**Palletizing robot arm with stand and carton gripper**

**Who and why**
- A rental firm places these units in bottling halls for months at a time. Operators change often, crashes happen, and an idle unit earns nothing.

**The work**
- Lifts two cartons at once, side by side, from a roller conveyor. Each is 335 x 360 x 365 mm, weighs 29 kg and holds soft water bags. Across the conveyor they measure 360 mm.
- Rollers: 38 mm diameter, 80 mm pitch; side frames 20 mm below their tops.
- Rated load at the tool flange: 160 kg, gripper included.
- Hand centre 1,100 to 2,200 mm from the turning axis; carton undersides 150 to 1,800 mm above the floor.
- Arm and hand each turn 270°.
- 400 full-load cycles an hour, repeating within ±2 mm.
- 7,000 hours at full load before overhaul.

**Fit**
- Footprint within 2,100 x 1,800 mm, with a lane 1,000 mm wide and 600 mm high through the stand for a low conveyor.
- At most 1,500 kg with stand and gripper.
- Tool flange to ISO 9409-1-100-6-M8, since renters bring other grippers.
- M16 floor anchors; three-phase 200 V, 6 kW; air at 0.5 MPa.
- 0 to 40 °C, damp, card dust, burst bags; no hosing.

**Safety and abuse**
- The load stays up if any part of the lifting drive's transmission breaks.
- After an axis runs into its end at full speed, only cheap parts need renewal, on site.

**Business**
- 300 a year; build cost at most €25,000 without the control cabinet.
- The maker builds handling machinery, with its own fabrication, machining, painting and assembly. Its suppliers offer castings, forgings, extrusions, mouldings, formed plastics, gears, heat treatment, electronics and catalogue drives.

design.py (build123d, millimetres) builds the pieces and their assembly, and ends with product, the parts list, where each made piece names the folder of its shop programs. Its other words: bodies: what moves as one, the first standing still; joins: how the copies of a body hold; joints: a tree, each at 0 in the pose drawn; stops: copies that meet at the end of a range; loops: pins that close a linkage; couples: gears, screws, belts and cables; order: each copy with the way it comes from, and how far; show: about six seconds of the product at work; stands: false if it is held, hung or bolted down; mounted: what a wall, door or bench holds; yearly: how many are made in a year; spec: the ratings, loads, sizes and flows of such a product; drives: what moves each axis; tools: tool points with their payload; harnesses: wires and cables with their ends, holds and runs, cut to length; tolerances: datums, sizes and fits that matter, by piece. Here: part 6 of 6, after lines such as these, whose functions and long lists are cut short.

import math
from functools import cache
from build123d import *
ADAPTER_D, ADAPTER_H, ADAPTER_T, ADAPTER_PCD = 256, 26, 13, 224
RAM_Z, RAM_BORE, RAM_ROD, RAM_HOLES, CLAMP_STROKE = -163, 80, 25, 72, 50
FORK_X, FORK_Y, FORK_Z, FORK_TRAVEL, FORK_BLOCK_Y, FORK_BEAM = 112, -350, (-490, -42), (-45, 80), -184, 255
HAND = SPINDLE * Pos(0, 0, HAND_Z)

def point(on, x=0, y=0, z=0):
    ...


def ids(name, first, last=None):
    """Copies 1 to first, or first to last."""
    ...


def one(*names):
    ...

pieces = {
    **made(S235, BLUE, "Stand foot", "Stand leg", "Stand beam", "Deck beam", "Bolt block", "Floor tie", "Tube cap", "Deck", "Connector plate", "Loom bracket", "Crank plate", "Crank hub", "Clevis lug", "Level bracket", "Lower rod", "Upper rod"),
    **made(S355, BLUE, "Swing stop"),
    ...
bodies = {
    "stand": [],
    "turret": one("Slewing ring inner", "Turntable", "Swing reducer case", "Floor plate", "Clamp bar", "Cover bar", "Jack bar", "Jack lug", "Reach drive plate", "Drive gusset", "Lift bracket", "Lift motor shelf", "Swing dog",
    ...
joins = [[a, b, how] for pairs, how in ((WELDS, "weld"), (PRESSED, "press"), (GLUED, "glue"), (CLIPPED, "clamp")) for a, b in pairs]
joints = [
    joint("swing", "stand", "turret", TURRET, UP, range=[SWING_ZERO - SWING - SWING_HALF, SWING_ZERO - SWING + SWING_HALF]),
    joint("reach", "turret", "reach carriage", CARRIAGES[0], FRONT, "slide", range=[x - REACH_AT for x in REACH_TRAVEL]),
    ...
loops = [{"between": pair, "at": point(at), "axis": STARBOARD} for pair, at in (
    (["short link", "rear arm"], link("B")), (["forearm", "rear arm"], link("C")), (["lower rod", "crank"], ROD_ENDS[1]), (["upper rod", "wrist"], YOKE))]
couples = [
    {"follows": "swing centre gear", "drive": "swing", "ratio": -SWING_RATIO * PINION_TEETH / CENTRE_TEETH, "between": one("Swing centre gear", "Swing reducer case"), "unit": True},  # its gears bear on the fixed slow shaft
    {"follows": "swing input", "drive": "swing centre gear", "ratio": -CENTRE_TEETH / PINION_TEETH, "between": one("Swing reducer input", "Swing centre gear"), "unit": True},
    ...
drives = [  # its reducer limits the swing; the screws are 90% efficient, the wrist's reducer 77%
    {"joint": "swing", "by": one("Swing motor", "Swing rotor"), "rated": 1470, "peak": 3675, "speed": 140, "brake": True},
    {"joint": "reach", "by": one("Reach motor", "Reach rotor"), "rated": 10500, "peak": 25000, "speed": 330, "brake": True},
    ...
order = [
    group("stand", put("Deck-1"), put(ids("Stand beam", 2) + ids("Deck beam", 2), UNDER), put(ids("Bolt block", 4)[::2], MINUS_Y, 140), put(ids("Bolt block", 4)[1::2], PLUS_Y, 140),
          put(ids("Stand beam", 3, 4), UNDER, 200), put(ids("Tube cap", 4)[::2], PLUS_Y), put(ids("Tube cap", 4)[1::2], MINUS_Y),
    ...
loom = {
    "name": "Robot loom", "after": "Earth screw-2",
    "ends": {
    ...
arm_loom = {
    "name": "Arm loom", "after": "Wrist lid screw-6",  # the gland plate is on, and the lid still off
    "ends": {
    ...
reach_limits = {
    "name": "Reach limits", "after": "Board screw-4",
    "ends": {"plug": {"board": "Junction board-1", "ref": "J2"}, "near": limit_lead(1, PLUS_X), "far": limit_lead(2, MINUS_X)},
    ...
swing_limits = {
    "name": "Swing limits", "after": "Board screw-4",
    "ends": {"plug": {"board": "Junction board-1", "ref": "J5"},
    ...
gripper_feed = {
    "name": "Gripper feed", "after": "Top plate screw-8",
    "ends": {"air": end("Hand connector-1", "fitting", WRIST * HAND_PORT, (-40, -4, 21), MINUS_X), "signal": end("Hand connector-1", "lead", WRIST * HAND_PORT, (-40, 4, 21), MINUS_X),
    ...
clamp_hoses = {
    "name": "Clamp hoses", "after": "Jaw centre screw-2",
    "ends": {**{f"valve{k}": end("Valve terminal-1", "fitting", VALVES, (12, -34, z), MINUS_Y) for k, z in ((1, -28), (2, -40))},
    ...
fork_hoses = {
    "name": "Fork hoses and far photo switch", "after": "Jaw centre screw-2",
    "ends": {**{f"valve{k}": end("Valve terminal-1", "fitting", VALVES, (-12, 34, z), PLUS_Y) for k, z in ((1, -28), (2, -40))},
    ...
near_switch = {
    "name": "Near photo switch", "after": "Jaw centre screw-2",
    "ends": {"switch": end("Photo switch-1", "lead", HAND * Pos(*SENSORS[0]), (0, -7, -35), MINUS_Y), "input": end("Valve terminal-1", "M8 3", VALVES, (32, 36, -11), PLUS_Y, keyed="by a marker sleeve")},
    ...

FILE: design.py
product = {
    "name": "Four-axis palletizing robot arm with carton gripper",
    "yearly": 300,
    "pieces": pieces, "bodies": bodies, "joins": joins, "joints": joints, "loops": loops, "couples": couples, "drives": drives, "order": order,
    "harnesses": [loom, arm_loom, reach_limits, swing_limits, gripper_feed, clamp_hoses, fork_hoses, near_switch],
    "stops": [{"joint": "clamp", "at": CLAMP_STROKE, "between": one("Clamp piston", "Clamp cylinder")}] + [{"joint": "fork", "at": at, "between": one("Fork piston", "Fork cylinder")} for at in FORK_TRAVEL],
    "tools": [{"on": "Tool flange-1", "at": point(HAND, z=ADAPTER_H), "payload_kg": 120}],  # beside the 59 kg gripper: 12% over the rated 160 kg at the flange
    "stands": False, "mounted": ids("Stand foot", 4),  # by eight M16 floor anchors, which are left out
    "show": [
        {"move": {"fork": FORK_TRAVEL[1]}, "seconds": 0.4},
        {"move": {"lift": 130, "reach": -70}, "seconds": 1},
        {"move": {"swing": 85, "wrist": 95, "reach": -30}, "seconds": 1.6},
        {"move": {"lift": -110, "reach": 10}, "seconds": 1.1},
        {"move": {"fork": FORK_TRAVEL[0]}, "seconds": 0.7},
        {"move": {"clamp": CLAMP_STROKE}, "seconds": 0.4},
        {"move": {"lift": 100}, "seconds": 0.9},
        {"move": {"swing": 0, "wrist": 0, "reach": 0, "lift": 0, "clamp": 0, "fork": 0}, "seconds": 1.4},
    ],
    "tolerances": {"together": [[name, f"{axis} end block"] for axis in ("Reach", "Lift") for name in ("Side wall", "End pad")] + [["Side wall", "End pad"]]},  # the dowel holes
    "spec": {"grams": 1240000, "volts": 200, "watts": 6000},
}
